Hello,

We supply hospital and public-health laboratories. They keep asking for a benchtop machine that extracts DNA and RNA with magnetic beads, 24 samples at a time, so that a technician can load it and walk away. We expect to sell 600 a year. It is a mid-priced instrument: cost matters, but a dull or flimsy machine won't sell.

Each sample brings up to 7 ml of lysate, then passes through up to six more liquids of 0.5 ml. The extract must end in as little as 60 µl, in ordinary 2 ml round-bottom tubes with attached lids (body 10.8 mm, collar 13 mm, 39 mm long). Lysis and elution are heated: the heating must reach 100 °C within 15 minutes with everything filled. No sample may drip into another, and whatever touches a sample is thrown away.

It stands in a bench bay 450 mm wide, 600 mm deep and 510 mm high, with other instruments on both sides and a shelf above. The mains plug may pass through the back. Two people carry it, so 35 kg at most. It runs on 230 V through the usual detachable IEC cord and may draw 500 W.

Nothing that the user opens or pulls may need more than 20 N. The machine is wiped with 70 % ethanol every day and must disinfect its working space between runs. Opening it must stop anything that could hurt the operator. It has to pass EN 61010-1. Results leave by network or USB stick.

The maker we have in mind is a medium-sized instrument firm with its own machine shop and assembly floor, and the usual suppliers for plastics, castings, rubber, sheet work, printed parts, coatings and electronics.

Regards

The designer's answer:

**Carry the beads, not the liquid**

The email fixes 24 samples, 7 ml of lysate each, and a bay of 450 x 600 x 510 mm. I first decide what moves. Pipetting the liquid past a fixed magnet needs 24 syringes. At 15 mm pitch each can have a bore of about 12 mm, so 7 ml takes a 62 mm stroke, with 24 tips and seals to keep clean. Instead I move the beads: a magnet rod in a disposable sleeve dips into a well, collects them, and releases them in the next well when the rod withdraws. Only sleeves, wells and tubes get wet, and none is used twice.

Each sample gets a polypropylene strip with one long well, six round wells and a hole for the elution tube. The long well is 33.4 x 9 mm inside and 36.5 mm deep, about 10 ml; 7 ml with the sleeve dipped stands about 28 mm high. In a round well the sleeve leaves only about 20 mm² around itself, so 0.5 ml stands about 25 mm high in 37 mm.

**Fitting 24 strips into the bay**

A strip is 126.5 mm long and takes 15 mm of rack. Twelve rows need a rack 205 mm long, and the housing is 48 mm wider than the rack on each side. Twenty-four strips side by side across the machine would need 385 + 96 = 481 mm, too wide. Twenty-four rows from front to back would add 180 mm to a 538 mm machine, too deep. Two banks of twelve, 148 mm apart, give a rack 304 mm wide and a housing 400 mm wide.

Something must then travel 128 mm sideways. If the rack did, the housing would need 304 + 128 + 96 = 528 mm. The head is only 170 mm wide, so the head travels. Both banks work at once, and during a run each sleeve crosses only its own strip. The home position at the left is for fresh combs only; used sleeves wait over their own spent lysis wells.

The shelf rules out loading from above. Loading through a door alone would put the rear row 265 mm behind the opening, under sleeves that park 10 mm above the strips. So the rack rides on a drawer with 210 mm of travel, over a door that folds down. The bought 300 mm ball slides are partial-extension: the four rear rows stop up to 55 mm inside the opening, with the opening's top edge 84 mm above the strips. I accept that for a short, simple slide.

**The head**

Two vertical axes share one carriage: sleeves travel 46 mm, magnets 107 mm. Each of the three axes has a NEMA 17 stepper with its own lead screw, and profile rails carry the overhang. At 8 mm lead the motor's holding torque of 0.42 N m gives 2π x 0.42 / 0.008 = 330 N before friction. Running torque is lower, so I count on 250 N, of which friction in the nut leaves about 60 %, or 150 N, against a load of 40 N. A 2 mm lead would hold itself with the power off, but the full 46 mm stroke would take 23 turns instead of about 6. I choose fast mixing; holding current keeps the head up while the door is shut.

The rods hang from a fork cut from 8 mm aluminium plate. One arm, 14 mm wide and 171 mm long, carries about 1.5 N, so it sags 1.5 x 171³ / (8 x 69,000 x 597) = 0.02 mm. Each rod is a 3 x 50 mm magnet in a 4 mm stainless tube with a welded end. At full depth its upper pole stands 15 mm above the strips, so beads gather at the tip alone. The sleeve stops 0.9 mm above the inside floor of the elution tube, low enough to dip into 60 µl.

Twelve sleeves form one comb, which slides into a T-slot under the sleeve frame and clicks onto a ball plunger.

**Heat under a rack that lifts out**

Four aluminium bars stand on the tray, two for lysis and two for elution, with bonded foil heaters of 80 and 45 W. The long wells enter drafted pockets 16.3 mm deep, with 0.07 mm a side across the width. At the brief's limit a lysis bar heats 84 g of liquid and about 190 g of metal, some 520 J/K; 80 K at 80 W takes 520 s, about 9 minutes before losses. PEEK frames keep the bars off the tray, and each foil has a 140 °C cut-out in series.

Such close pockets need guidance. Two tray pins, 26 mm long, enter the rack before the wells reach the bars. One is 6 mm and the other 8 mm, so the rack fits only one way round. The rack is glass-filled PBT, moulded in one piece.

**Door, light and air**

A 254 nm lamp under the ceiling disinfects the chamber. The door closes two reed switches; one works a relay that feeds motors and lamp, and the controller reads the other. The window is tinted toughened glass, which stops that light. Alcohol can craze acrylic; polycarbonate stands alcohol better but yellows under the lamp. At 3 mm the glass weighs about 220 g more than acrylic, at 109 mm from the pivot, 0.24 N m. That brings the door from an estimated 1.1 to 1.34 N m. Two torque hinges with 1.4 N m in all would suit the lighter door; to keep their margin the glass needs 1.4 x 1.34 / 1.1 = 1.7 N m, so each hinge has 0.85 N m. Silicone holds the glass in the frame, 1.5 mm clear of the hinge arms.

A stainless bulkhead parts the wet chamber from mains and electronics. Two fans draw air through the chamber and a third cools the electronics. If all 250 W of heating went into 76 m³/h of free flow, the air would warm by about 10 K; vents and duct will reduce that flow.

**How it is made**

At 600 a year, moulds are worth having where one piece does many jobs. The ABS fascia carries the screen pod, key guides and screw bosses; thermoforming would give the skin but not the bosses. The hood is a separate moulding because it draws upward and the fascia forward. Cover, rear panel, liners and tray have flat faces, so they are laser-cut and folded: coated steel outside, stainless in the chamber. The cover's left side is spot-welded on, since the brake can't close the whole U. The base, portal and carriage start as laser-cut aluminium plate and are then drilled or milled.

I buy the rails, motors, slides, torque hinges, window glass, heaters, lamps, fans, 7 inch touch display and 350 W, 24 V supply. The heaters take 10.4 A of its 14.6 A.

Assembly starts on the base plate with feet, slides and the finished drawer. The head is built aside on its portal and lowered in. Liners and lamps, bulkhead, and the wired rear panel follow, then fascia and door. The cover closes the housing, and the loaded rack goes in last.

**Check against the email**

- 24 samples, 7 ml and six liquids of 0.5 ml: met by volume; splashing during mixing is to be tested.
- 60 µl in 2 ml tubes: the sleeve reaches it; bead recovery is to be tested.
- 100 °C in 15 minutes: about 9 by calculation without losses; to be tested.
- No dripping between samples: the paths keep apart, but firmware alone enforces them; to be tested.
- Bay: met, at 403 mm wide with the wireless plug, 538 deep and 459 high, inside 450 x 600 x 510. The side vents have only about 23 mm to the neighbours, so cooling in the bay is to be tested.
- Mass: met, 30 kg of the 35 allowed.
- 230 V, IEC cord, 500 W: met, 450 W.
- 20 N: estimated at 16.5 N for the door, 12 N for the drawer and 7 N for a comb; to be tested. An acrylic pane would need 15 N at the door. The hinges for the glass add 0.3 N m, and with the handle 206 mm above the pivot that makes 15 + 0.3 / 0.206 = 16.5 N.
- Ethanol: not shown. The window is glass because alcohol can craze acrylic, but ABS can crack too where screws or glue strain it. An ABS grade and a paint that stand daily wiping have to be chosen, then tried on strained parts.
- Disinfection: lamp fitted; its effect in shadowed corners is to be tested.
- Stops on opening: missed. Motors and lamp lose their power, but whether the head then stays up is to be tested. Each carrier needs a constant-force spring that pulls up slightly harder than its weight, so that it can't sink onto a hand; how the lower carrier's spring passes the upper carrier has to be worked out. The bars stay hot: the door needs a lock that only current opens, and only once they are cool enough to touch. Its place, its striker on the door, its leads and a way to free the samples in a power cut have to be worked out; how long the user then waits is to be measured. The model below has neither the springs nor the lock yet, and both must be in it before release.
- EN 61010-1: not ready as drawn, since head and hot bars stay within reach; to be tested once the springs and the lock are in.
- Network and USB: one network and two USB sockets are fitted, one of them holding the wireless adapter. They face the right-hand neighbour, with about 23 mm free where an ordinary stick stands out some 40 mm. So two leads with angled plugs come in the box. I limit these plugs to 20 mm outside the socket, which leaves 23 - 20 = 3 mm. One is a 1 m USB extension that brings the stick to the front; the other takes the network to the back, where 600 - 538 = 62 mm stay free. The model's parts include neither lead yet; with both added it is met.
- Mid-range price: not costed; parts, moulds and assembly have to be priced for 600 machines a year.
- Load and walk away: the head makes every transfer, but the firmware for a whole run isn't shown and must be proved.
- Neither dull nor flimsy: open until laboratory users have handled a prototype.

Other weak spots remain. With the power off or the door open, only motor detent and nut friction hold the head. Wells sit in their pockets by weight alone. The tray has no drip pan, and the door overlaps its opening without sealing. Before release the springs above must hold the head, and the tray needs a raised rim or a pan. The strips need a hold-down if rising sleeves lift them, and the door a seal if lamp light or spray gets out.

design.py (build123d, millimetres) builds the pieces and their assembly, and ends with product, the parts list, where each made piece names the folder of its shop programs. Its other words: bodies: what moves as one, the first standing still; joins: how the copies of a body hold; joints: a tree, each at 0 in the pose drawn; after: joints that move first; stops: copies that meet at the end of a range; couples: gears, screws, belts and cables; followers: pushed along until they touch; springs: their two ends; cables: drawn only; order: each copy with the way it comes from, and how far; show: about six seconds of the product at work; tube: a soft hose that may be pinched shut; prop: only held or worked on; pushed: stays until it is moved on; yearly: how many are made in a year; spec: the ratings, loads, sizes and flows of such a product; harnesses: wires and cables with their ends, holds and runs, cut to length. Part 1 of 3:

FILE: design.py
import math
from functools import cache

from build123d import *


# Housing
HALF, DEPTH, TOP, FOOT_H = 200, 500, 404, 25
COVER_T, PANEL_T, LINER_T, BRACKET_T, STOUT_T, PLATE_T, THICK_T, WALL = 1.2, 1.5, 1, 2, 3, 8, 10, 3
DECK = FOOT_H + PLATE_T
HEM = FOOT_H - COVER_T
REAR_OUT = DEPTH - COVER_T
REAR_IN = REAR_OUT - PANEL_T
SEAM = [(35, HEM), (35, 296, 200), (66, TOP)]  # y, z, radius: where fascia and cover meet
HOOD_BACK, SEAM_GAP = 174, 0.3
SHOULDER = [(0, 0), (0, 300, 200), (35, 431, 26), (95, 436, 400), (200, 424), (200, 0)]
LEAN, CHIN_Y, CHIN_Z, POD_HALF, POD_FACE, POD_DEEP = 15, -33, 283, 123, 102, 33
RECESS_HALF, RECESS_TOP, RECESS_Y = 166, 259, 15
MOUTH_HALF, MOUTH_TOP, SILL = 160, 230, 56
VENT_Y, VENT_Z, VENT_W, VENT_H, VENT_PITCH, VENT_SLOTS = 168, 167, 110, 102, 7.5, 25
PORT_Y, PORT_Z, PORT_PITCH = 452, 262, 20
LINER_X, LINER_Y, CEILING, CEILING_BACK = 170, 22, 343, 290
DUCT_HALF, DUCT_Y, DUCT_TOP, CABLE_X = 105, 300, 97, 45
BULKHEAD_Y, BULKHEAD_GAP, SMALL_GROMMET, LARGE_GROMMET = 429, 30, (16, 12), (30, 24)

# Screen and keys, on the pod's face
SCREEN_Z, SCREEN_W, SCREEN_H, BEZEL_W, BEZEL_H, BEZEL_R = 374, 156, 88, 184, 115, 16
KEY_V, KEY_H, KEY_PITCH, KEY_TRAVEL = -77, 12, 48, 0.25
KEY_FLANGE_W, BEZEL_BACK_W, LIP_W, GLASS_W, KEY_BOARD_W, BRACKET_W, EAR_X = -4.9, -5, -6, -8, -12.1, -24.6, 102.5
KEY_FLOAT, KEY_STOP, GASKET_T = 0.7, 0.5, 3
BOARD_T, KEY_BOARD, KEY_BOARD_HOLES = 1.6, (-72, 72, -9, 11), [(-KEY_PITCH / 2, 0), (KEY_PITCH / 2, 0)]

# Door, in its shut position
DOOR_HALF, DOOR_LOW, DOOR_TOP, DOOR_T, DOOR_WALL, DOOR_SWING = 165, 26, 258, 14.5, 2.5, 88
WINDOW_HALF, WINDOW_LOW, WINDOW_TOP, SCOOP_LOW, PANE_T = 141, 62, 232, 207, 3
RETAINER_Y = DOOR_T - PANEL_T
PANE_Y, PANE_SEAT = RETAINER_Y - PANE_T, (-150, 150, 50, 240)
DOOR_HEEL = [(8.5, 0), (8.5, DOOR_LOW - 1), (DOOR_T + 1, DOOR_LOW + 8), (DOOR_T + 1, 0)]  # cut off to swing past the sill
PIVOT_Y, PIVOT_Z, ARM_X, ARM, ARM_TOP, KNUCKLE_X, KNUCKLE_T = 7, 33, 152, 10, 195, 138, 17
KNUCKLE_IN, BRAKE_L, SINK_D, SINK_HOLE, DISH_LOW = KNUCKLE_X - KNUCKLE_T / 2, 18, 6, 3.6, 246
CATCH_Z, REED_X, SPRUE_D = 245, 100, 7

# Drawer and ware
TRAY_HALF, TRAY_FRONT, TRAY_BACK, TRAY_TOP, TRAY_H, DRAWER_TRAVEL = 157.5, -150, 100, 105, 36, 210
TRAY_UNDER = TRAY_TOP - PANEL_T
SLIDE_X, SLIDE_Y, SLIDE_Z, SLIDE_L, SLIDE_T = 129, -146, 83, 300, 10
FIXED_HOLES, MOVING_HOLES = (37, 165, 261), (35, 150, 265)
STOP_X, BUFFER, POT_MAGNET, STUD = 150, (12, 6), (13, 4.5), (3, 8)
GRIP_D, GRIP_HALF, GRIP_Y, GRIP_R, GRIP_LEG, GRIP_RISE, GRIP_LEAN = 6, 39.5, -136, 9, 12, 12, 32
RACK_HALF, RACK_FRONT, RACK_BACK, RACK_TOP, RACK_SKIRT, RACK_WALL = 152, -115, 90, 136, 12, 2.5
ROWS, PITCH, FIRST_ROW, BANK = 12, 15, -95, 148
TUBE_X = (-23, -23 + BANK)  # each bank is measured from its elution tubes
ROW_Y = [FIRST_ROW + k * PITCH for k in range(ROWS)]
MID_ROW = (ROW_Y[0] + ROW_Y[-1]) / 2
LYSIS_X, LYSIS_L, LYSIS_W, LYSIS_DEEP, STRIP_DRAFT, RIB_GAP = -98.5, 35, 10.6, 37.3, 0.6, 0.2
WELL_X, WELL_D, WELL_DEEP, STRIP_WALL, STRIP_TOP = (-72, -61, -50, -39, -28, -14), 9.8, 38, 0.8, 146
TUBE_TIP, TUBE_L, TUBE_HOLE, CUP_D, CUP_R = 108.2, 39, 11.3, 11, 5  # tube 2: in its round bottom the sleeve reaches 50 microlitres
PAD_T, BAR_L, LYSIS_BAR, ELUTION_BAR, REST_X, REST_T = 2, 191, (40, 18), (16, 18), -45.5, 3
BAR_Z = TRAY_TOP + PAD_T
LYSIS_POCKET, POCKET_R, LEAD_IN = (34.9, 10.3, 3.4), 1.5, 0.8  # the well's own shape, with room for it to grow when hot
POCKET_DEEP, CUP_DEEP = BAR_Z + LYSIS_BAR[1] - STRIP_TOP + LYSIS_DEEP, BAR_Z + ELUTION_BAR[1] - TUBE_TIP
PIN_D, PIN_L, PIN_POINT, PIN_TIP, PIN_THREAD, GRIP_THREAD = (6, 8), 26, 6, 2, (3, 6), (3, 8)  # unlike pins key the rack
BAR_SCREW_Y, MAT_L, CUTOUT_Y, PROBE_D, PROBE_IN, PROBE_OUT = BAR_L / 2 - 4, 172, (5, 25), 2, 8, 6

# Head: x from the carriage's middle
HOME_X, CROSS_TRAVEL, SLEEVE_TRAVEL, MAGNET_TRAVEL, LEAD = -77, 128, 46, 107, 8
ROD_Y = [y + DRAWER_TRAVEL for y in ROW_Y]
COMB_X = (-BANK / 2, BANK / 2)
SLEEVE_FRAME_Z, FRAME_FRONT, COMB_FRONT, DETENT_Y = 204, 92, 67, ROD_Y[-1] + 10
LIP, SPINE_W, SPINE_T, GROOVE_W, GROOVE_H, NECK_W, SLEEVE_L = 1.5, 12.6, 1.5, 13, 1.7, 8, 51
COMB_TOP = SLEEVE_FRAME_Z + LIP + SPINE_T
SLOT_END, FUNNEL_Y, FUNNEL_D, ROD_HOLE, ROD_ENTRY = DETENT_Y + 0.6, FRAME_FRONT - 6, 20, 5.5, 7.5
MAGNET_FRAME_Z, ROD_SEAT, STEM_D, STEM_L, STEM_THREAD = 286, 3, 6, 10, (3, 6)
ROD_D, ROD_BORE, ROD_L, SPIGOT_D, SPIGOT_L, CAP_T = 4, 3.2, 61, 3.15, 10, 0.4
CARRIER_Y, CARRIER_D, CARRIER_H, TONGUE, SCREW_X, FLAG_X, FRAME_SCREW_X = 317, 26, 40, 28, 40, 31, 21.5
SLEEVE_Z, MAGNET_Z = SLEEVE_FRAME_Z - CARRIER_H / 2, MAGNET_FRAME_Z + PLATE_T + CARRIER_H / 2
RAIL_L, RAIL_PITCH, RAIL_H, BLOCK_L, BLOCK_HALF, BLOCK_HOLES = 240, 40, 16, 58.8, 16, 25  # miniature profile rail 15
LEDGE_W, LEDGE_H, SCREW_L = 6, 3, 210
OVERRUN = 1  # from the end of a working stroke to its stop pin
MOTOR_HOLES, MOTOR_PILOT, NUT_CIRCLE, NUT_BORE = 31, 22, 16, 10.4  # NEMA 17, Tr8 nut
CARRIAGE_Y, CARRIAGE_HALF, CARRIAGE_LOW, CARRIAGE_TOP = CARRIER_Y + CARRIER_D / 2 + RAIL_H, 62, 99.5, 345
PORTAL_Y, PORTAL_TOP = CARRIAGE_Y + THICK_T + RAIL_H, 315
CROSS_RAIL_X, CROSS_RAIL_Z, LIFT_RAIL_Z = HOME_X + CROSS_TRAVEL / 2, (135, 295), 224
CROSS_MOTOR_X, CROSS_Y, CROSS_Z, NUT_ARM_X, CROSS_FLAG = 80, 405, 215, -25, (-45, 262)

# Rear panel, seen from inside: x and height
BOARD_AT, BOARD_W, BOARD_H, BOARD_GAP = (0, 222), 195.5, 130, 40
BOARD_HOLES = [(x, y) for x in (6, 104, 189) for y in (5.5, 124)] + [(189, 78)]
USB_PEGS, RJ45_PEGS, HEATER_PLUG_X = [(10.3, 13.1, 2.3)], [(5.5, 12.7, 3.25), (8.9, 16.3, 1.6)], 47.5
SUPPLY_AT, INLET_AT, FANS = (-20, 158), (160, 72), [(-40, 64.5), (40, 64.5), (-110, 270)]
OUTLETS, INLET_EARS = [(55, 287), (145, 287)], 20  # the upper fan blows in, and its air leaves behind the board

# Mains switch: depths from the rocker's pivot
ROCKER_TILT, ROCKER_WELL, ROCKER_STEM, ROCKER_STEM_L, TRUNNION_D, POLE_Y = 9, 19.2, 4, 11.2, 1.2, (-3.3, 3.3)
FULCRUM, FULCRUM_R, FULCRUM_H, BLADE_TILT, BLADE_W, BLADE_T = 14, 0.2, 2, 12, 4, 0.5
CRADLE_HALF, CRADLE_H, CONTACT_X, CONTACT_D, CONTACT_T = 3.5, 4.4, 7, 2.4, 0.5
CLICK_D, CLICK_L, CLICK_WIRE, CLICK_OUTER, CLICK_RATE, CLICK_FREE, CLICK_FITTED = 2.5, 6, 0.3, 2.3, 0.86, 9.5, 8  # plunger and spring
CLICK_TIP = (FULCRUM * math.cos(math.radians(BLADE_TILT)) - BLADE_T - CLICK_D / 2) / math.cos(math.radians(ROCKER_TILT + BLADE_TILT)) + CLICK_D / 2

CLEARANCE = {2.9: 3.4, 3: 3.4, 3.5: 4.2, 4: 4.5, 4.8: 5.5, 5: 5.5, 6: 6.6}
THREAD_PITCH = {3: 0.5, 4: 0.7, 5: 0.8, 6: 1}
UP, DOWN, LEFT, RIGHT, FRONT, BACK = (0, 0, 1), (0, 0, -1), (-1, 0, 0), (1, 0, 0), (0, -1, 0), (0, 1, 0)
SIDES, CUT = (-1, 1), Mode.SUBTRACT
STANDING, HANGING = (Align.CENTER, Align.CENTER, Align.MIN), (Align.CENTER, Align.CENTER, Align.MAX)


def pod_y(z):
    return CHIN_Y + (z - CHIN_Z) * math.tan(math.radians(LEAN))


def facing(way, points):
    """A place at each point, with its z along way."""
    return [Plane(p, x_dir=BACK if way[0] else RIGHT, z_dir=way).location for p in points]


def square(pitch, z, *frames):
    return [f * Pos(i * pitch / 2, j * pitch / 2, z) for f in frames for i in SIDES for j in SIDES]


def spot(frame, x=0, y=0, z=0):
    return list((frame * Pos(x, y, z)).position)


def heading(frame, way=UP):
    return [round(v, 6) for v in (frame * Pos(*way)).position - frame.position]


def mirrored(half):
    return half + [(-p[0], *p[1:]) for p in reversed(half)]


# Where the sub-assemblies and units stand
FIXED, HEAD, OVER = Location(), Pos(HOME_X, 0, 0), Rot(180, 0, 0)
PIVOT = Pos(0, PIVOT_Y, PIVOT_Z)
DOOR = PIVOT * Rot(DOOR_SWING, 0, 0) * PIVOT.inverse()
SCOOP_FACE = Pos(0, CHIN_Y, CHIN_Z) * Rot(5, 0, 0) * Pos(0, 0, -CHIN_Z)
SCREEN = Pos(0, pod_y(SCREEN_Z), SCREEN_Z) * Rot(90 - LEAN, 0, 0)
REAR = Pos(0, REAR_IN, 0) * Rot(90, 0, 0)
BOARD, SUPPLY, INLET = REAR * Pos(*BOARD_AT, BOARD_GAP), REAR * Pos(*SUPPLY_AT), REAR * Pos(*INLET_AT, -PANEL_T) * Rot(0, 180, 0)
EARTH_STUDS = [REAR * Pos(124, 56), REAR * Pos(145, 130), Pos(152, 84, CEILING)]  # for the inlet alone, for supply and base, for the cover
BASE_EARTH, COVER_EARTH = Pos(184, 480, DECK), Pos(175, 100, TOP - COVER_T) * OVER
FAN_PLACES = [REAR * Pos(x, z) * Rot(0, 0, 180 * (x > 0)) for x, z in FANS]
KEYS = [SCREEN * Pos(k * KEY_PITCH, KEY_V) for k in (-1, 0, 1)]
SWITCHES = [key * Pos(0, 0, KEY_BOARD_W + BOARD_T) for key in KEYS]
PORT_MOUTHS = [(BOARD_W + 0.8, PORT_Z - BOARD_AT[1] + k * PORT_PITCH) for k in (-1, 0, 1)]
PORTS = [BOARD * Pos(x, y, BOARD_T) for x, y in PORT_MOUTHS]
ROCKER_PIVOT = Pos(0, 14, 2)
ROCKER = INLET * ROCKER_PIVOT
ROCKER_OFF = ROCKER * Rot(0, -ROCKER_TILT, 0)
CLICKS = [ROCKER_OFF * Pos(0, y, CLICK_L - CLICK_TIP) for y in POLE_Y]
FULCRUMS = [ROCKER_PIVOT * Pos(0, y, -FULCRUM) for y in POLE_Y]
BAYS = [Pos(x, y) for x in TUBE_X for y in ROW_Y]
EARS = [Pos(0, 20, BRACKET_W) * Rot(LEAN, 0, 0) * Pos(0, 12), Pos(0, -40, BRACKET_W) * Rot(LEAN, 0, 0) * Pos(0, -12)]
CARRIERS = [Pos(0, CARRIER_Y, SLEEVE_Z), Pos(0, CARRIER_Y, MAGNET_Z) * Rot(0, 180, 0)]
CROSS_RAILS = facing(FRONT, [(CROSS_RAIL_X, PORTAL_Y, z) for z in CROSS_RAIL_Z])
CROSS_BLOCKS = facing(FRONT, [(0, PORTAL_Y, z) for z in CROSS_RAIL_Z])
LIFT_RAIL, *LIFT_BLOCKS = [p * Rot(0, 0, 90) for p in facing(FRONT, [(0, CARRIAGE_Y, z) for z in (LIFT_RAIL_Z, SLEEVE_Z, MAGNET_Z)])]
CROSS_MOTOR = facing(LEFT, [(CROSS_MOTOR_X, CROSS_Y, CROSS_Z)])[0]
LIFT_MOTORS = facing(DOWN, [(x, CARRIER_Y, CARRIAGE_TOP + PLATE_T) for x in (SCREW_X, -SCREW_X)])
MOTORS = [CROSS_MOTOR, *(HEAD * m for m in LIFT_MOTORS)]
NUTS = [*facing(RIGHT, [(NUT_ARM_X + THICK_T / 2, CROSS_Y, CROSS_Z)]), *(c * Pos(SCREW_X, 0, CARRIER_H / 2) for c in CARRIERS)]
NUT_HOLES = NUT_CIRCLE / math.sqrt(2)
CROSS_SENSOR = facing(FRONT, [(HOME_X + CROSS_FLAG[0], PORTAL_Y, CROSS_FLAG[1])])[0] * Rot(0, 0, 90)
LIFT_SENSORS = facing(FRONT, [(FLAG_X, CARRIAGE_Y, SLEEVE_Z), (-FLAG_X, CARRIAGE_Y, MAGNET_Z)])
LEAD_HOLES = facing(BACK, [(s * 25, CARRIAGE_Y, 330) for s in SIDES])
DRAWER_SENSOR = facing(FRONT, [(SLIDE_X + SLIDE_T + PANEL_T / 2, PORTAL_Y, SILL + 4)])[0] * Rot(0, 0, 180)
SENSORS = [CROSS_SENSOR, *(HEAD * s for s in LIFT_SENSORS), DRAWER_SENSOR]
RODS = [Pos(x, y, MAGNET_FRAME_Z + ROD_SEAT) for x in COMB_X for y in ROD_Y]
ROD_TIPS = [r * Pos(0, 0, -STEM_L - ROD_L) for r in RODS]
PLUNGERS = facing(DOWN, [(x, DETENT_Y, SLEEVE_FRAME_Z + LIP + GROOVE_H) for x in COMB_X])
SLIDES = [Plane((s * SLIDE_X, SLIDE_Y, SLIDE_Z), x_dir=FRONT, z_dir=(s, 0, 0)).location for s in SIDES]
LYSIS_BARS, ELUTION_BARS = ([Pos(x + dx, MID_ROW, BAR_Z) for x in TUBE_X] for dx in (LYSIS_X, 0))
RACK_PINS = [Pos(-3, y, TRAY_TOP) for y in (RACK_FRONT + 17, RACK_BACK - 17)]  # between the banks
DOOR_STOP = spot(DOOR, 0, RETAINER_Y + 3, PIVOT_Z - 11.5)[1:]
BUFFERS, POT_MAGNETS = (facing(FRONT, [(s * STOP_X, PORTAL_Y, z) for s in SIDES]) for z in (SLIDE_Z + 7, SLIDE_Z - 9))
UV_LAMP, LIGHT = facing(DOWN, [(0, 200, CEILING - LINER_T), (0, 110, CEILING - LINER_T)])
REEDS = facing(BACK, [(s * REED_X - 8, RECESS_Y + WALL, CATCH_Z) for s in SIDES])  # the door's magnets face one end of each, not the dead middle
PILLARS = facing(BACK, [(s * 146, PORTAL_Y + THICK_T, 285) for s in SIDES])
BULKHEAD_GROMMETS = facing(FRONT, [(x, PORTAL_Y + THICK_T + BULKHEAD_GAP, z) for x, z in ((36, 345), (110, 292), (155, 328))])
DUCT_GROMMET = Pos(CABLE_X, BULKHEAD_Y + 20, DUCT_TOP)
CEILING_GROMMETS = [Pos(148, lamp.position.Y, CEILING) for lamp in (UV_LAMP, LIGHT)]
SUPPLY_HOLES, LAMP_HOLES = [Pos(i * 75, j * 25) for i in SIDES for j in SIDES], [Pos(s * 80, 0) for s in SIDES]
RAIL_HOLES = [Pos((k - 2.5) * RAIL_PITCH, 0, 5.5) for k in range(6)]

# The main board's connectors: the net on each pin
WINDINGS = {axis: [f"{axis}_{end}" for end in ("A2", "A1", "B1", "B2")] for axis in ("CROSS", "SLEEVE", "MAGNET")}
HOME = {axis: ["AUX_24V", f"{axis}_HOME", "GND"] for axis in (*WINDINGS, "DRAWER")}
PINS = {
    "J1": ["+24V", "GND"],
    "J2": [net for k in range(1, 5) for net in (f"NTC{k}", "GND")] + [net for k in range(1, 5) for net in (f"HEAT{k}", f"FEED{k}")],
    "J3": WINDINGS["SLEEVE"] + HOME["SLEEVE"] + WINDINGS["MAGNET"] + HOME["MAGNET"],
    "J4": WINDINGS["CROSS"] + HOME["CROSS"] + HOME["DRAWER"],
    "J5": ["AUX_24V", "FAN", "AUX_24V", "FAN"],
    "J6": ["AUX_24V", "GND"],
    "J7": ["AUX_24V", "COIL", "AUX_24V", "REED_24V", "DOOR_24V", "UV", "AUX_24V", "LIGHT"],
    "J8": ["AUX_24V", "GND", "TX", "RX", "VBUS", "GND", "USB1_D-", "USB1_D+", "USB2_D-", "USB2_D+", "ETH_TX+", "ETH_TX-", "ETH_RX+", "ETH_RX-"],
    "J9": ["GND", "KEY3", "KEY2", "KEY1"],
}

# Cable tie mounts: the piece that carries each, its place, and the way the cable runs
TIES = {name: (on, Plane(at, x_dir=along, z_dir=way).location) for name, on, at, along, way in [
    ("tray", "Tray-1", (-45, 50, TRAY_UNDER), FRONT, DOWN),
    ("tray left", "Tray-1", (-92, 62, TRAY_UNDER), RIGHT, DOWN),
    ("tray right", "Tray-1", (70, 55, TRAY_UNDER), LEFT, DOWN),
    ("floor", "Base plate-1", (CABLE_X, 215, DECK), BACK, UP),
    ("grille", "Base plate-1", (CABLE_X, 320, DECK), BACK, UP),
    ("duct", "Base plate-1", (CABLE_X, 385, DECK), BACK, UP),
    ("sensor", "Carriage-1", (HOME_X + 28, CARRIAGE_Y, 290), UP, FRONT),
    ("carriage", "Motor plate-1", (HOME_X - 18, CARRIAGE_Y + 3, CARRIAGE_TOP + PLATE_T), LEFT, UP),
    ("bulkhead", "Bulkhead-1", (-40, PORTAL_Y + THICK_T + BULKHEAD_GAP, 388), RIGHT, FRONT),
    ("portal left", "Portal-1", (-105, PORTAL_Y + THICK_T, 275), RIGHT, BACK),
    ("portal right", "Portal-1", (10, PORTAL_Y + THICK_T, 275), RIGHT, BACK),
    ("leg low", "Portal-1", (158, PORTAL_Y + THICK_T, 110), UP, BACK),
    ("leg high", "Portal-1", (158, PORTAL_Y + THICK_T, 245), UP, BACK),
    ("lintel left", "Fascia-1", (-55, RECESS_Y + WALL, CATCH_Z), RIGHT, BACK),
    ("lintel right", "Fascia-1", (40, RECESS_Y + WALL, CATCH_Z), RIGHT, BACK),
    ("liner", "Right liner-1", (LINER_X, 358, 331), FRONT, LEFT),
    ("ceiling rear", "Ceiling-1", (128, 275, CEILING), FRONT, UP),
    ("ceiling middle", "Ceiling-1", (128, 165, CEILING), FRONT, UP),
    ("ceiling front", "Ceiling-1", (118, 75, CEILING), FRONT, UP)]}

# Screws, nuts, pins and magnets: what is bought, its sub-assembly, and its places in that
# Screws on the head and the drawer, and the ball plungers once set, take thread-locker, which is listed as no join
HARDWARE = {
    "Foot screw": ("ISO4762 M6x14", FIXED, facing(DOWN, [(s * 150, y, FOOT_H - 7) for s in SIDES for y in (88, 440)])),
    "Portal screw": ("ISO4762 M5x20", FIXED, facing(DOWN, [(s * x, PORTAL_Y + THICK_T / 2, FOOT_H) for s in SIDES for x in (133, 160)])),
    "Cross rail screw": ("ISO4762 M3x12", FIXED, [r * h for r in CROSS_RAILS for h in RAIL_HOLES]),
    "Cross stop pin": ("ISO2338 4x20", FIXED, facing(FRONT, [(CROSS_RAIL_X + s * ((CROSS_TRAVEL + BLOCK_L) / 2 + OVERRUN + 2), PORTAL_Y + THICK_T, CROSS_RAIL_Z[0] + 12) for s in SIDES])),
    "Motor bracket screw": ("ISO4762 M4x20", FIXED, facing(FRONT, [(CROSS_MOTOR_X - PLATE_T / 2, PORTAL_Y, CROSS_Z + s * 24) for s in SIDES])),
    "Cross motor screw": ("ISO4762 M3x12", FIXED, square(MOTOR_HOLES, PLATE_T, CROSS_MOTOR)),
    "Cross sensor screw": ("ISO4762 M3x10", FIXED, [CROSS_SENSOR * Pos(s * 10, 0, 3) for s in SIDES]),
    "Drawer sensor screw": ("ISO4762 M3x10", FIXED, [DRAWER_SENSOR * Pos(s * 10, 0, 3) for s in SIDES]),
    "Carriage screw": ("ISO4762 M3x10", HEAD, square(BLOCK_HOLES, RAIL_H + 6.5, *CROSS_BLOCKS)),
    "Carriage flag": ("ISO2338 4x20", HEAD, facing(BACK, [(CROSS_FLAG[0], CARRIAGE_Y, CROSS_FLAG[1])])),
    "Lift stop pin": ("ISO2338 4x20", HEAD, facing(FRONT, [(12, CARRIAGE_Y + THICK_T, SLEEVE_Z - SLEEVE_TRAVEL - OVERRUN - BLOCK_L / 2 - 2)])),
    "Nut arm screw": ("ISO4762 M4x20", HEAD, facing(FRONT, [(NUT_ARM_X, CARRIAGE_Y, CROSS_Z + s * 9) for s in SIDES])),
    "Lift rail screw": ("ISO4762 M3x12", HEAD, [LIFT_RAIL * h for h in RAIL_HOLES]),
    "Lift sensor screw": ("ISO4762 M3x10", HEAD, [p * Pos(s * 10, 0, 3) for p in LIFT_SENSORS for s in SIDES]),
    "Carrier screw": ("ISO4762 M3x10", HEAD, square(BLOCK_HOLES, RAIL_H + 6.5, *LIFT_BLOCKS)),
    "Carrier flag": ("ISO2338 4x20", HEAD, [c * p for c in CARRIERS for p in facing(BACK, [(FLAG_X, 3, 0)])]),
    "Motor plate screw": ("ISO4762 M4x20", HEAD, [Pos(s * 48, CARRIAGE_Y + THICK_T / 2, CARRIAGE_TOP + PLATE_T) for s in SIDES]),
    "Lift motor screw": ("ISO4762 M3x12", HEAD, square(MOTOR_HOLES, PLATE_T, *LIFT_MOTORS)),
    "Flange screw": ("ISO4762 M3x10", HEAD, square(NUT_HOLES, 3.5, *NUTS)),
    "Sleeve frame screw": ("ISO4762 M5x20", HEAD, [CARRIERS[0] * Pos(s * FRAME_SCREW_X, 0, CARRIER_H / 2 + THICK_T) for s in SIDES]),
    "Rod frame screw": ("ISO4762 M5x20", HEAD, [CARRIERS[1] * Pos(s * FRAME_SCREW_X, 0, CARRIER_H / 2 + PLATE_T) for s in SIDES]),
    "Frame dowel": ("ISO2338 4x20", HEAD, [c * Pos(s * FRAME_SCREW_X, -8, CARRIER_H / 2 - 12) for c in CARRIERS for s in SIDES]),
    "Rod screw": ("ISO4762 M3x10", HEAD, [r * Pos(0, 0, PLATE_T - ROD_SEAT) for r in RODS]),
    "Slide bracket screw": ("ISO7380 M4x8", FIXED, [Pos(s * 113, y, DECK + BRACKET_T) for s in SIDES for y in (85, 180, 275)]),
    "Fixed rail screw": ("ISO7380 M4x6", FIXED, [p * Pos(-DRAWER_TRAVEL - x, 0, 1) for p in SLIDES for x in FIXED_HOLES]),
    "Fixed rail nut": ("CLINCH M4", FIXED, [p * Pos(-DRAWER_TRAVEL - x, 0, -BRACKET_T) * OVER for p in SLIDES for x in FIXED_HOLES]),
    "Moving rail screw": ("ISO7380 M4x6", FIXED, [p * Pos(-x, 0, SLIDE_T - 1) * OVER for p in SLIDES for x in MOVING_HOLES]),
    "Moving rail nut": ("CLINCH M4", FIXED, [p * Pos(-x, 0, SLIDE_T + PANEL_T) for p in SLIDES for x in MOVING_HOLES]),
    "Tray screw": ("ISO4762 M4x6", FIXED, [Pos(s * 148, y, TRAY_TOP) for s in SIDES for y in (-24, 49)]),
    "Tray nut": ("CLINCH M4", FIXED, facing(DOWN, [(s * 148, y, TRAY_UNDER - PANEL_T) for s in SIDES for y in (-24, 49)])),
    "Handle screw": ("ISO4762 M3x10", FIXED, facing(DOWN, [(s * GRIP_HALF, GRIP_Y, TRAY_UNDER - STOUT_T) for s in SIDES])),
    "Rack pin screw": ("ISO7380 M3x6", FIXED, [p * Pos(0, 0, -PANEL_T) * OVER for p in RACK_PINS]),
    "Bar screw": ("ISO4762 M3x10", FIXED, [p * Pos(0, s * BAR_SCREW_Y, TRAY_UNDER - BAR_Z) * OVER for p in LYSIS_BARS + ELUTION_BARS for s in SIDES]),
    "Well rest screw": ("ISO7380 M3x5", FIXED, facing(DOWN, [(x + REST_X, MID_ROW + s * (BAR_SCREW_Y - 2), TRAY_UNDER) for x in TUBE_X for s in SIDES])),
    "Bulkhead foot screw": ("ISO7380 M4x8", FIXED, [Pos(s * x, BULKHEAD_Y + 11, DECK + LINER_T) for s in SIDES for x in (134, 174)]),
    "Pillar screw": ("ISO4762 M3x16", FIXED, [p * Pos(0, 0, -THICK_T) * OVER for p in PILLARS]),
    "Bulkhead screw": ("ISO7380 M3x6", FIXED, [p * Pos(0, 0, BULKHEAD_GAP + LINER_T) for p in PILLARS]),
    "Duct screw": ("ISO7380 M4x8", FIXED, [Pos(s * (DUCT_HALF + 9), y, DECK + LINER_T) for s in SIDES for y in (315, 475)]),
    "Liner foot screw": ("ISO7380 M4x8", FIXED, [Pos(s * 183, y, DECK + LINER_T) for s in SIDES for y in (60, 200, 340)]),
    "Liner side screw": ("ISO7380 M4x8", FIXED, [p for s in SIDES for p in facing((s, 0, 0), [(s * (LINER_X + LINER_T), PORTAL_Y + THICK_T / 2, z) for z in (120, 295)])]),
    "Lamp screw": ("ISO7380 M4x8", FIXED, [p * h * Pos(0, 0, -LINER_T) * OVER for p in (UV_LAMP, LIGHT) for h in LAMP_HOLES]),
    "Panel screw": ("ISO7380 M4x8", FIXED, facing(BACK, [(x, REAR_OUT, FOOT_H + PLATE_T / 2) for x in (-170, -90, 0, 90, 170)])),
    "Panel nut": ("CLINCH M4", FIXED, facing(FRONT, [(x, REAR_IN, TOP - 13) for x in (-150, 0, 150)])),
    "Cover rear screw": ("ISO7380 M4x6", FIXED, facing(BACK, [(x, DEPTH, TOP - 13) for x in (-150, 0, 150)])),
    "Cover screw": ("ISO7380 M4x8", FIXED, facing(DOWN, [(s * 188, y, HEM) for s in SIDES for y in (100, 270, 450)])),
    "Supply screw": ("ISO7380 M4x5", FIXED, [SUPPLY * h * Pos(0, 0, -PANEL_T) * OVER for h in SUPPLY_HOLES]),
    "Inlet screw": ("countersunk screw ISO 7046 M3x8", FIXED, [INLET * Pos(s * INLET_EARS, 0, 3) for s in SIDES]),
    "Inlet nut": ("CLINCH M3", FIXED, [INLET * Pos(s * INLET_EARS, 0, -PANEL_T) * OVER for s in SIDES]),
    "Fan screw": ("TAPPING 4.8x9.5", FIXED, [p * OVER for p in square(50, -PANEL_T, *FAN_PLACES)]),
    "Standoff screw": ("ISO7380 M3x6", FIXED, [BOARD * Pos(x, y, -BOARD_GAP - PANEL_T) * OVER for x, y in BOARD_HOLES]),
    "Board screw": ("ISO7380 M3x6", FIXED, [BOARD * Pos(x, y, BOARD_T) for x, y in BOARD_HOLES]),
    "Earth stud": ("STUD M4x12", FIXED, [p * Pos(0, 0, -t) for p, t in zip(EARTH_STUDS, (PANEL_T, PANEL_T, LINER_T))]),
    "Earth washer": ("toothed lock washer DIN 6798 M4", FIXED, [p * Pos(0, 0, z) for p in (*EARTH_STUDS, BASE_EARTH) for z in (0, 1.5)]),
    "Earth nut": ("ISO4032 M4", FIXED, [p * Pos(0, 0, 2) for p in EARTH_STUDS]),
    "Earth screw": ("ISO7380 M4x8", FIXED, [BASE_EARTH * Pos(0, 0, 2)]),
    "Fascia screw": ("TAPPING 3.5x13", FIXED, facing(BACK, [(s * 181, LINER_Y + LINER_T, z) for s in SIDES for z in (60, 170, 285)])),
    "Hood screw": ("TAPPING 3.5x13", FIXED, facing(DOWN, [(s * 150, y, TOP - COVER_T) for s in SIDES for y in (85, 155)])),
    "Ear screw": ("TAPPING 3.5x9.5", SCREEN, [e * Pos(s * EAR_X, 0, -PANEL_T) * OVER for e in EARS for s in SIDES]),
    "Display screw": ("ISO7380 M3x6", SCREEN, facing(DOWN, [(i * 72, j * 36, BRACKET_W - PANEL_T) for i in SIDES for j in SIDES])),
    "Key board post": ("STANDOFF M3x14", SCREEN, [Pos(x, KEY_V, BRACKET_W - PANEL_T) for x, _ in KEY_BOARD_HOLES]),
    "Key board screw": ("ISO7380 M3x6", SCREEN, [Pos(x, KEY_V, KEY_BOARD_W + BOARD_T) for x, _ in KEY_BOARD_HOLES]),
    "Retainer screw": ("countersunk tapping screw ISO 7050 2.9x9.5", DOOR, facing(BACK, [(s * x, DOOR_T, z) for s in SIDES for x, z in ((151, 245), (50, 247), (50, 42), (102, 42))])),
    "Hinge arm screw": ("countersunk screw ISO 7046 M3x8", DOOR, facing(BACK, [(s * ARM_X, DOOR_T, z) for s in SIDES for z in (46, 143)])),
    "Torque hinge screw": ("countersunk screw ISO 7046 M3x8", DOOR, facing(BACK, [(s * (KNUCKLE_IN - x), DOOR_T, PIVOT_Z + 7.5) for s in SIDES for x in (7, 15)])),
    "Hinge pin": ("hardened dowel pin ISO 8734 5x20", FIXED, [p for s in SIDES for p in facing((-s, 0, 0), [(s * (ARM_X + ARM / 2), PIVOT_Y, PIVOT_Z)])]),
    "Door stop pin": ("hardened dowel pin ISO 8734 6x20", FIXED, [p for s in SIDES for p in facing((-s, 0, 0), [(s * (ARM_X + ARM / 2 - 1), *DOOR_STOP)])]),
    "Door magnet": ("MAGNET 10x3", DOOR, facing(FRONT, [(x, RETAINER_Y, CATCH_Z) for x in (0, -REED_X, REED_X)])),
    "Catch magnet": ("MAGNET 10x3", FIXED, facing(BACK, [(0, RECESS_Y, CATCH_Z)])),
    "Hinge block screw": ("ISO4762 M4x20", FIXED, facing(DOWN, [(s * KNUCKLE_X, y, FOOT_H) for s in SIDES for y in (32, 48)])),
}


# Features that many pieces share; each works on the part being built

def outline(points):
    """A polygon, drawn anticlockwise; a third number rounds that corner."""
    area = sum(a[0] * b[1] - a[1] * b[0] for a, b in zip(points, points[1:] + points[:1]))
    with BuildSketch(mode=Mode.PRIVATE) as sketch:
        Polygon(*[p[:2] for p in points[::1 if area > 0 else -1]], align=None)
        for x, y, radius in (p for p in points if len(p) == 3):
            fillet(sketch.vertices().sort_by_distance((x, y, 0))[0], radius)
    return sketch.face()


def oblong(x0, x1, y0, y1, radius=0):
    return [(x, y, radius) if radius else (x, y) for x, y in ((x0, y0), (x1, y0), (x1, y1), (x0, y1))]


def prism(axis, points, start, end, mode=Mode.ADD, taper=0):
    """An outline across the axis (in y z, x z or x y), extruded from start to end."""
    plane, sign = {"x": (Plane.YZ, 1), "y": (Plane.XZ, -1), "z": (Plane.XY, 1)}[axis]
    return extrude(plane.offset(sign * start) * outline(points), sign * (end - start), taper=taper, mode=mode)


def bent(axis, points, t, start, end):
    """Sheet along a line, lying to its left (to its right if t is negative), with inside radii of one thickness."""
    line = [Vector(*p) for p in points]
    normals = [Vector(a.Y - b.Y, b.X - a.X).normalized() for a, b in zip(line, line[1:])]
    near, far = [], []
    for p, m, n in zip(line, normals[:1] + normals, normals + normals[-1:]):
        q, turn = p + (m + n) * (t / (1 + m.dot(n))), m.cross(n).Z * t
        radii = [(), ()] if m is n else [(abs(t),), (2 * abs(t),)][::-1 if turn > 0 else 1]
        near.append((p.X, p.Y, *radii[0]))
        far.append((q.X, q.Y, *radii[1]))
    prism(axis, near + far[::-1], start, end)


def rounds(places, d, start, end, mode=Mode.ADD):
    """A cylinder along the z of each place."""
    with Locations(*[p * Pos(0, 0, (start + end) / 2) for p in places]):
        Cylinder(d / 2, abs(end - start), mode=mode)


def turned(points, mode=Mode.ADD):
    return revolve(Plane.XZ * outline(points), Axis.Z, mode=mode)


def size(spec):
    return [float(n) for n in spec.split()[-1].lstrip("M").split("x")]


def seats(name):
    return HARDWARE[name][2]


def clear(*names):
    for name in names:
        d, length = size(HARDWARE[name][0])
        rounds(seats(name), CLEARANCE[d], 0, -length, CUT)


def blind_thread(places, d, depth):
    rounds(places, d, 0, -depth, CUT)
    rounds(places, d - THREAD_PITCH[d], 0, -depth - 3 * THREAD_PITCH[d], CUT)


def tap(*names, blind=False):
    for name in names:
        d, length = size(HARDWARE[name][0])
        if blind:
            blind_thread(seats(name), d, length + 1.5)
        else:
            rounds(seats(name), d, 0, -length - THICK_T, CUT)


def ream(*names):
    """Holes 0.02 under their dowel pins."""
    for name in names:
        d, length = size(HARDWARE[name][0])
        rounds(seats(name), d - 0.02, -5, length + 5, CUT)


def bosses(places, d, start, length, within):
    """Drafted bosses for tapping screws, from start under each head to the wall."""
    for p in places:
        add(p * Pos(0, 0, -start) * OVER * Solid.make_cone(d + 0.1, d + 0.1 + length / 80, length) & within)


def pilots(places, d, start, depth):
    with Locations(*[p * Pos(0, 0, -start) for p in places]):
        Cone(0.4 * d - depth / 110, 0.4 * d, depth, align=HANGING, mode=CUT)


# Fascia and hood

def bevelled(profile, half, wide, deep, blend, wall):
    """A side profile drawn across the housing, with a blended bevel along its front and top."""
    slope = math.atan2(deep, wide)
    with BuildPart(mode=Mode.PRIVATE) as body:
        with BuildSketch(Plane.YZ):
            add(outline(profile))
            if wall:
                offset(amount=-wall)
        extrude(amount=half - wall)
        crease, box = half - wide - wall * math.tan(slope / 2), body.part.bounding_box()
        rim = lambda x: [e for e in body.edges().filter_by(Plane.YZ) if abs(e.center().X - x) < 0.01 and e.center().Y < box.max.Y - 1 and e.center().Z > box.min.Z + 1]
        run = half - wall - crease
        chamfer(rim(half - wall), run * deep / wide, run, reference=body.faces().sort_by(Axis.X)[-1])
        fillet(rim(crease), blend - wall)
        mirror(about=Plane.YZ)
    return body.part


def chin(lift):
    """The pod's sloping underside, which the door's scoop continues."""
    return Plane((0, CHIN_Y, CHIN_Z), x_dir=RIGHT, z_dir=(0, CHIN_Z - RECESS_TOP - 0.5, RECESS_Y - CHIN_Y)).offset(lift)


def white_body(wall, limit):
    """Shoulders and screen pod, inside the drafted sides of one moulding."""
    pod = [(pod_y(250), 250), (pod_y(457), 457, 35), (95, 461, 600), (200, 447), (200, 250)]
    with BuildPart(mode=Mode.PRIVATE) as body:
        add(bevelled(SHOULDER, HALF + 2, 18, 19, 14, wall) & limit)
        box = body.part.bounding_box()
        flanks = body.faces().sort_by(Axis.X)
        fillet([e for f in (flanks[0], flanks[-1]) for e in f.edges() if e.center().Y < box.max.Y - 1 and e.center().Z > box.min.Z + 1], 12 - wall)
        add(bevelled(pod, POD_HALF, POD_HALF - POD_FACE, POD_DEEP, 10, wall).split(chin(wall)) & limit)
    return body.part


@cache
def fascia_body(wall):
    """The fascia's outside, or with a wall its inside."""
    with BuildPart(mode=Mode.PRIVATE) as body:
        side, back = HALF + 0.3 - wall, SEAM[-1][0] + 4
        add(white_body(wall, prism("y", oblong(-side, side, HEM + wall, 500), back, -50, Mode.PRIVATE, 0.7)))
        split(bisect_by=Plane(Pos(0, 45, HEM + wall) * Rot(-3, 0, 0)))  # draft under the posts
        half, top, floor = RECESS_HALF + wall + 0.3, RECESS_TOP + wall + 0.3, RECESS_Y + wall
        prism("y", [(-half, 0), (half, 0), (half, top, 14 + wall), (-half, top, 14 + wall)], -1, floor, CUT, 1)
        notch = prism("z", mirrored([(POD_HALF + wall + 1, -1), (POD_HALF + wall + 0.5, floor)]), 250, CHIN_Z, Mode.PRIVATE)
        add(notch.split(chin(wall), Keep.BOTTOM), mode=CUT)
        if not wall:
            dish = mirrored([(64, KEY_V - 9.5, 4), (83, KEY_V + 9.5, 3)])
            add(SCREEN * prism("z", dish, 0.1, -0.6, Mode.PRIVATE, 50), mode=CUT)
            rounds(seats("Catch magnet"), 10.1, 0, 3, CUT)
            prism("y", oblong(-163, 163, MOUTH_TOP + 6, MOUTH_TOP + 7.5), RECESS_Y, RECESS_Y + 0.6, CUT)  # a groove for the lintel's shallow step
    return body.part


def behind_seam(gap=0):
    (y0, _), _, (y1, _) = SEAM
    return [(y + gap, *rest) for y, *rest in [(y0, -100), *SEAM[1:], (y1 + 11, 600)]] + [(600, 600), (600, -100)]


def key_outline(side, grow=0):
    h = KEY_H / 2 + grow
    if not side:
        return oblong(-24.5 - grow, 24.5 + grow, -h, h, 2 + grow)
    return [(side * x, y, r + grow) for x, y, r in ((-19 - grow, -h, 2), (14 + 0.41 * grow, -h, 2), (26 + 2.41 * grow, h, 1.6), (-19 - grow, h, 2))]


def make_fascia():
    ears = [SCREEN * p for p in seats("Ear screw")]
    with BuildPart() as fascia:
        add(fascia_body(0))
        add(fascia_body(WALL), mode=CUT)
        prism("x", behind_seam(), -250, 250, CUT)
        add(seats("Catch magnet")[0] * Pos(0, 0, WALL) * Solid.make_cone(8.5, 8, WALL))
        rounds(seats("Catch magnet"), SPRUE_D, 0, 2 * WALL, CUT)  # the sprue is drilled out under the magnet
        bosses(seats("Fascia screw"), 3.5, LINER_T, 21, fascia_body(WALL / 2))
        pilots(seats("Fascia screw"), 3.5, LINER_T, 17)
        bosses(ears, 3.5, PANEL_T, 28, fascia_body(WALL / 2))
        pilots(ears[:2], 3.5, PANEL_T, 12)
        pilots(ears[2:], 3.5, PANEL_T, 18)
        prism("y", oblong(-MOUTH_HALF, MOUTH_HALF, SILL, MOUTH_TOP, 2), RECESS_Y, RECESS_Y + WALL, CUT)
        for s in SIDES:  # the hinges pass through the sill
            prism("y", oblong(s * (KNUCKLE_IN - 1), s * 158.5, 0, 48), RECESS_Y, RECESS_Y + WALL, CUT)
        prism("z", mirrored([(LINER_X + 2, RECESS_Y + WALL), (LINER_X + 5, 70)]), 0, DECK, CUT)
        opening = oblong(-BEZEL_W / 2 - 1.2, BEZEL_W / 2 + 1.2, -BEZEL_H / 2 - 1.2, BEZEL_H / 2 + 1.2, BEZEL_R + 1.2)
        for place, points in [(SCREEN, opening)] + [(KEYS[k + 1], key_outline(k, 1.05)) for k in (-1, 0, 1)]:  # they narrow toward the face, where they guide bezel and keys
            add(place * prism("z", points, -WALL - 0.1, 0.1, Mode.PRIVATE, LEAN + 2), mode=CUT)
    return fascia.part


@cache
def hood_body(wall):
    with BuildPart(mode=Mode.PRIVATE) as body:
        add(white_body(wall, prism("z", oblong(wall - HALF, HALF - wall, 0, HOOD_BACK - wall), TOP, 470, Mode.PRIVATE, 2)))
        prism("x", behind_seam(SEAM_GAP), -250, 250, Mode.INTERSECT)
    return body.part


def make_hood():  # moulded apart from the fascia, so a seam crosses the top
    with BuildPart() as hood:
        add(hood_body(0))
        add(hood_body(WALL), mode=CUT)
        bosses(seats("Hood screw"), 3.5, COVER_T, 32, hood_body(WALL / 2))
        pilots(seats("Hood screw")[::2], 3.5, COVER_T, 26)
        pilots(seats("Hood screw")[1::2], 3.5, COVER_T, 22)
    return hood.part


def make_bezel():
    with BuildPart() as bezel:
        for grow, low, high in ((4, BEZEL_BACK_W, -WALL), (0, -WALL, 0.5)):
            with BuildSketch(Plane.XY.offset(low)):
                RectangleRounded(BEZEL_W + grow, BEZEL_H + grow, BEZEL_R + grow / 2)
            extrude(amount=high - low, taper=2)
        with BuildSketch(Plane.XY.offset(BEZEL_BACK_W)):
            RectangleRounded(BEZEL_W - 4, BEZEL_H - 4, BEZEL_R - 2)
        extrude(amount=3.5, taper=2, mode=CUT)
        for rim, top, lip, low, mode in ((8, -1.5, 3, LIP_W, Mode.ADD), (5, 0.5, 0, LIP_W + 1.6, CUT)):  # the funnel down to the gasket
            with BuildSketch(Plane.XY.offset(top)):
                RectangleRounded(BEZEL_W - rim, BEZEL_H - rim, BEZEL_R - rim / 2)
            with BuildSketch(Plane.XY.offset(low)):
                RectangleRounded(SCREEN_W + lip, SCREEN_H + lip, 2 + lip / 2)
            loft(ruled=True, mode=mode)
        prism("z", oblong(-SCREEN_W / 2, SCREEN_W / 2, -SCREEN_H / 2, SCREEN_H / 2, 2), LIP_W, 0, CUT)
    return bezel.part


def make_screen_gasket():  # drawn free; the bezel's lip squeezes it by a third
    with BuildPart() as gasket:
        with BuildSketch(Plane.XY.offset(GLASS_W)):
            RectangleRounded(SCREEN_W + 8, SCREEN_H + 8, 6)
            RectangleRounded(SCREEN_W + 0.6, SCREEN_H + 0.6, 2.3, mode=CUT)
        extrude(amount=GASKET_T)
    return gasket.part


def make_key(side):
    with BuildPart() as key:
        prism("z", key_outline(side, 1.7), KEY_FLANGE_W, -WALL - KEY_FLOAT)
        prism("z", key_outline(side), -WALL - KEY_FLOAT, 1.2, taper=1)
        prism("z", key_outline(side, -1.2), KEY_FLANGE_W, -0.2, CUT, 1)
        add(Pos(0, 0, -5.5) * Solid.make_cone(2.8, 2.9, 5.4))
        low = KEY_BOARD_W + BOARD_T + KEY_STOP  # posts at the ends land on the board before the key can cock
        for x, y in [(side / 2 + s * 19.7, 0) for s in SIDES] if side else oblong(-24.7, 24.7, -4.2, 4.2):
            add(Pos(x, y, low) * Solid.make_cone(0.8, 0.9, KEY_FLANGE_W - low))
        with Locations((0, 0, -5.5)):  # six crush ribs grip the switch's plunger
            Cylinder(1.85, 2, align=STANDING, mode=CUT)
            Cone(1.5, 1.4, 5.3, align=STANDING, mode=CUT)
            with PolarLocations(1.86, 6):
                Cylinder(0.25, 2, align=STANDING)
    return key.part


def make_screen_bracket():
    tips = [spot(EARS[0], 0, 6, 0)[1:], spot(EARS[1], 0, -6, 0)[1:]]
    with BuildPart() as bracket:
        prism("z", mirrored([(34, KEY_V - 8, 3), (34, -46, 3), (90, -46, 3), (90, -35), (EAR_X, -35), (EAR_X, 15), (90, 15), (90, 44, 3)]), BRACKET_W, BRACKET_W - PANEL_T)
        for s in SIDES:
            bent("x", [tips[0], (20, BRACKET_W), (-40, BRACKET_W), tips[1]], PANEL_T, s * EAR_X - 6, s * EAR_X + 6)
        prism("z", oblong(-60, 60, -22, 28, 5), 0, -30, CUT)
        clear("Ear screw", "Display screw")
        rounds(seats("Key board post"), 4.2, 0, PANEL_T, CUT)
    return bracket.part


# Door

def door_outline(inset, low=DOOR_LOW):
    return mirrored([(DOOR_HALF - inset, low + inset), (DOOR_HALF - inset, DOOR_TOP - inset, 13 - inset)])


def window_outline(grow, badge=True):
    """The window: the scoop hangs into its top, the badge rises into its bottom."""
    x, low, top = WINDOW_HALF + grow, WINDOW_LOW - grow, WINDOW_TOP + grow
    rise = [(56 - 0.6 * grow, 84 - grow, 7 - grow), (68 - 0.6 * grow, low)] if badge else []
    return mirrored(rise + [(x, low, 6 + grow), (x, top, 6 + grow), (117 - 0.5 * grow, top), (101 - 0.5 * grow, SCOOP_LOW + 1 + grow, 36 - grow)])


@cache
def door_body(wall):
    """The door frame's outside, or with a wall its inside."""
    with BuildPart(mode=Mode.PRIVATE) as body:
        prism("y", door_outline(wall), DOOR_T, wall, taper=2.5)
        prism("y", mirrored([(78 - 1.7 * wall, 43 + wall), (55 - 0.6 * wall, 83 - wall, 7 - wall)]), wall, wall - 4, taper=20)
        prism("y", window_outline(wall + 0.4), -5, DOOR_T, CUT, 1)
    return body.part


def make_door_frame():
    pockets = seats("Door magnet")
    with BuildPart() as frame:
        add(door_body(0))
        add(door_body(DOOR_WALL), mode=CUT)
        prism("y", oblong(*PANE_SEAT), PANE_Y, DOOR_T, CUT)
        bosses(seats("Retainer screw"), 2.9, PANEL_T, RETAINER_Y - 1, door_body(0))
        pilots(seats("Retainer screw"), 2.9, PANEL_T, 10.5)
        with Locations(*pockets):  # cups for the magnets
            Cone(6.4, 6.6, RETAINER_Y - 1, align=STANDING)
            Cone(4.4, 4.2, RETAINER_Y - DOOR_WALL, align=STANDING, mode=CUT)
        rounds(pockets, 10.1, 0, 3, CUT)
        prism("x", DOOR_HEEL, -HALF, HALF, CUT)
        for s in SIDES:
            prism("z", [(s * (KNUCKLE_IN - 1), DOOR_WALL), (s * 158, DOOR_WALL), (s * 159, DOOR_T), (s * (KNUCKLE_IN - 2), DOOR_T)], 0, DOOR_LOW + 4, CUT)
    return frame.part

def scoop(wall, floor=0):
    """The handle's form, so far under its skin; with a floor."""
    with BuildPart(mode=Mode.PRIVATE) as body:
        for place, half, low, radius in ((Pos(0, -wall, 0), POD_HALF - 3 - 1.85 * wall, SCOOP_LOW + 2.1 * wall, 42 - 2 * wall), (Pos(0, wall, 0) * SCOOP_FACE, POD_FACE - 2.5 - 0.55 * wall, 230 + 0.5 * wall, 22 - wall / 2)):
            corner = (half + 4 * (floor + wall - low) / (300 - low), floor + wall, 14 - wall) if floor else (half, low, radius)
            add(place * Plane.XZ.location * outline(mirrored([corner, (half + 4, 300)])))
        loft(ruled=True)
        front = body.faces().filter_by(GeomType.PLANE).sort_by(Axis.Y)[0]
        fillet(front.edges().sort_by(Axis.Z)[:-1], 9 - wall)
    return body.part


@cache
def scoop_body(wall):
    """The handle's outside, or with a wall its hollow."""
    with BuildPart(mode=Mode.PRIVATE) as body:
        add(scoop(wall))
        if wall:
            prism("y", mirrored([(118, DOOR_TOP + 2.7), (119, 300)]), -wall - 1, DOOR_T)
        else:
            prism("y", mirrored([(POD_HALF - 1.5, DOOR_TOP + 0.2), (POD_HALF - 0.5, 300)]), 0, DOOR_T - 2.5)
            add(SCOOP_FACE * prism("y", mirrored([(83, 222), (65, 268, 6)]), -0.2, 0.8, Mode.PRIVATE, 45), mode=CUT)
        split(bisect_by=chin(-0.8), keep=Keep.BOTTOM)
    return body.part


def make_door_handle():
    with BuildPart() as handle:
        add(scoop_body(0))
        add(scoop_body(WALL), mode=CUT)
        prism("z", oblong(-65, 65, -24.7, -3.3, 5), 234, SCOOP_LOW, CUT, 4)  # the fingers reach up behind the front wall
    return handle.part


def make_handle_dish():  # closes the handle's top
    with BuildPart() as dish:
        add(scoop(WALL + 0.1, DISH_LOW))
        split(bisect_by=chin(-1), keep=Keep.BOTTOM)
        add(scoop(WALL + 2, DISH_LOW), mode=CUT)
        prism("y", mirrored([(110, DOOR_TOP + 2.7), (114, 300)]), -WALL - 3, 0, CUT)
    return dish.part


def make_pane():
    with BuildPart() as pane:
        prism("y", oblong(-WINDOW_HALF - 4.5, WINDOW_HALF + 4.5, WINDOW_LOW - 15.8, WINDOW_TOP + 5.2, 3), PANE_Y, RETAINER_Y)  # a millimetre clear of bosses and hinge arms, as glass is cut less closely
    return pane.part


def make_retainer():
    with BuildPart() as retainer:
        prism("y", door_outline(DOOR_WALL + 0.4, DOOR_LOW + 5), RETAINER_Y, DOOR_T)
        prism("y", window_outline(0, badge=False), RETAINER_Y, DOOR_T, CUT)
        for s in SIDES:
            prism("y", [(s * x, z) for x, z in ((KNUCKLE_IN - 1.5, 0), (KNUCKLE_IN - 1.5, 48), (147.2, 48), (147.2, 40), (HALF, 40), (HALF, 0))], RETAINER_Y, DOOR_T, CUT)
        with Locations(*seats("Retainer screw"), *seats("Hinge arm screw"), *seats("Torque hinge screw")):
            CounterSinkHole(SINK_HOLE / 2, SINK_D / 2, 3, 90)
    return retainer.part


def make_hinge_arm():  # its tail comes up under the stop pin
    with BuildPart() as arm:
        prism("x", [(RETAINER_Y, 19), (RETAINER_Y, ARM_TOP), (RETAINER_Y - ARM, ARM_TOP), (RETAINER_Y - ARM, 19 + ARM)], ARM_X - ARM / 2, ARM_X + ARM / 2)
        tap("Hinge arm screw")
        rounds(seats("Hinge pin"), 5.1, 0, ARM, CUT)
    return arm.part


def make_hinge_block():
    nose, low, high = PIVOT_Y - 4.2, PIVOT_Z - 4.2, PIVOT_Z + 4.2
    with BuildPart() as block:
        prism("x", [(nose, low, 4), (20.5, low, 0.8), (20.5, DECK, 3.2), (54, DECK), (54, 47, 2), (13.6, 47, 2), (13.6, high, 3.2), (nose, high, 4)], KNUCKLE_X - KNUCKLE_T / 2, KNUCKLE_X + KNUCKLE_T / 2)
        rounds(seats("Hinge pin"), 4.98, 0, 30, CUT)
        rounds(seats("Door stop pin"), 5.98, 0, 30, CUT)
        tap("Hinge block screw")
    return block.part


# Chassis and sheet metal

def make_base_plate():
    with BuildPart() as base:
        prism("z", mirrored([(LINER_X, 24), (LINER_X, 37, 3), (HALF - 4, 37, 3), (HALF - 4, REAR_IN, 3)]), FOOT_H, DECK)
        clear("Portal screw", "Hinge block screw")
        tap("Foot screw", "Slide bracket screw", "Duct screw", "Liner foot screw", "Bulkhead foot screw", "Cover screw", "Earth screw")
        tap("Panel screw", blind=True)
    return base.part


def vent(side):
    """Slots at 45 degrees through one side of the cover."""
    with BuildSketch(Plane.YZ.offset(side * HALF), mode=Mode.PRIVATE) as slots:
        for k in range(VENT_SLOTS):
            shift = (k - VENT_SLOTS // 2) * VENT_PITCH
            low, high = max(-VENT_H / 2, -VENT_W / 2 - shift), min(VENT_H / 2, VENT_W / 2 - shift)
            with Locations((VENT_Y + shift + (low + high) / 2, VENT_Z + (low + high) / 2)):
                SlotCenterToCenter((high - low) * math.sqrt(2), 2, rotation=45)
    extrude(slots.sketch, 2, both=True, mode=CUT)


def make_cover():  # top and right side; the left side is spot-welded on, as the brake can't close the whole U
    with BuildPart() as cover:
        bent("y", [(HALF - 20, HEM), (HALF, HEM), (HALF, TOP), (COVER_T - HALF, TOP), (COVER_T - HALF, TOP - 18)], COVER_T, 0, DEPTH - 4)
        bent("x", [(DEPTH, TOP - 22), (DEPTH, TOP), (DEPTH - 20, TOP)], COVER_T, 5 - HALF, HALF - 4)
        prism("x", oblong(DEPTH - 5, DEPTH, HEM + 4, TOP - 4), HALF - COVER_T, HALF)
        prism("x", behind_seam(SEAM_GAP)[:2] + [(SEAM[-1][0] + SEAM_GAP, TOP - 3), (SEAM[-1][0] + SEAM_GAP, 600), (600, 600), (600, -100)], -250, 250, Mode.INTERSECT)
        vent(1)
        prism("x", oblong(PORT_Y - 18, PORT_Y + 18, PORT_Z - 31, PORT_Z + 31, 2), HALF - 2, HALF, CUT)
        clear("Cover screw", "Cover rear screw", "Hood screw")
    return cover.part


def make_cover_side():
    with BuildPart() as side:
        bent("y", [(-HALF, TOP - 2.5), (-HALF, HEM), (20 - HALF, HEM)], COVER_T, 0, DEPTH)
        prism("x", behind_seam(SEAM_GAP), -250, 250, Mode.INTERSECT)
        vent(-1)
        clear("Cover screw")
    return side.part
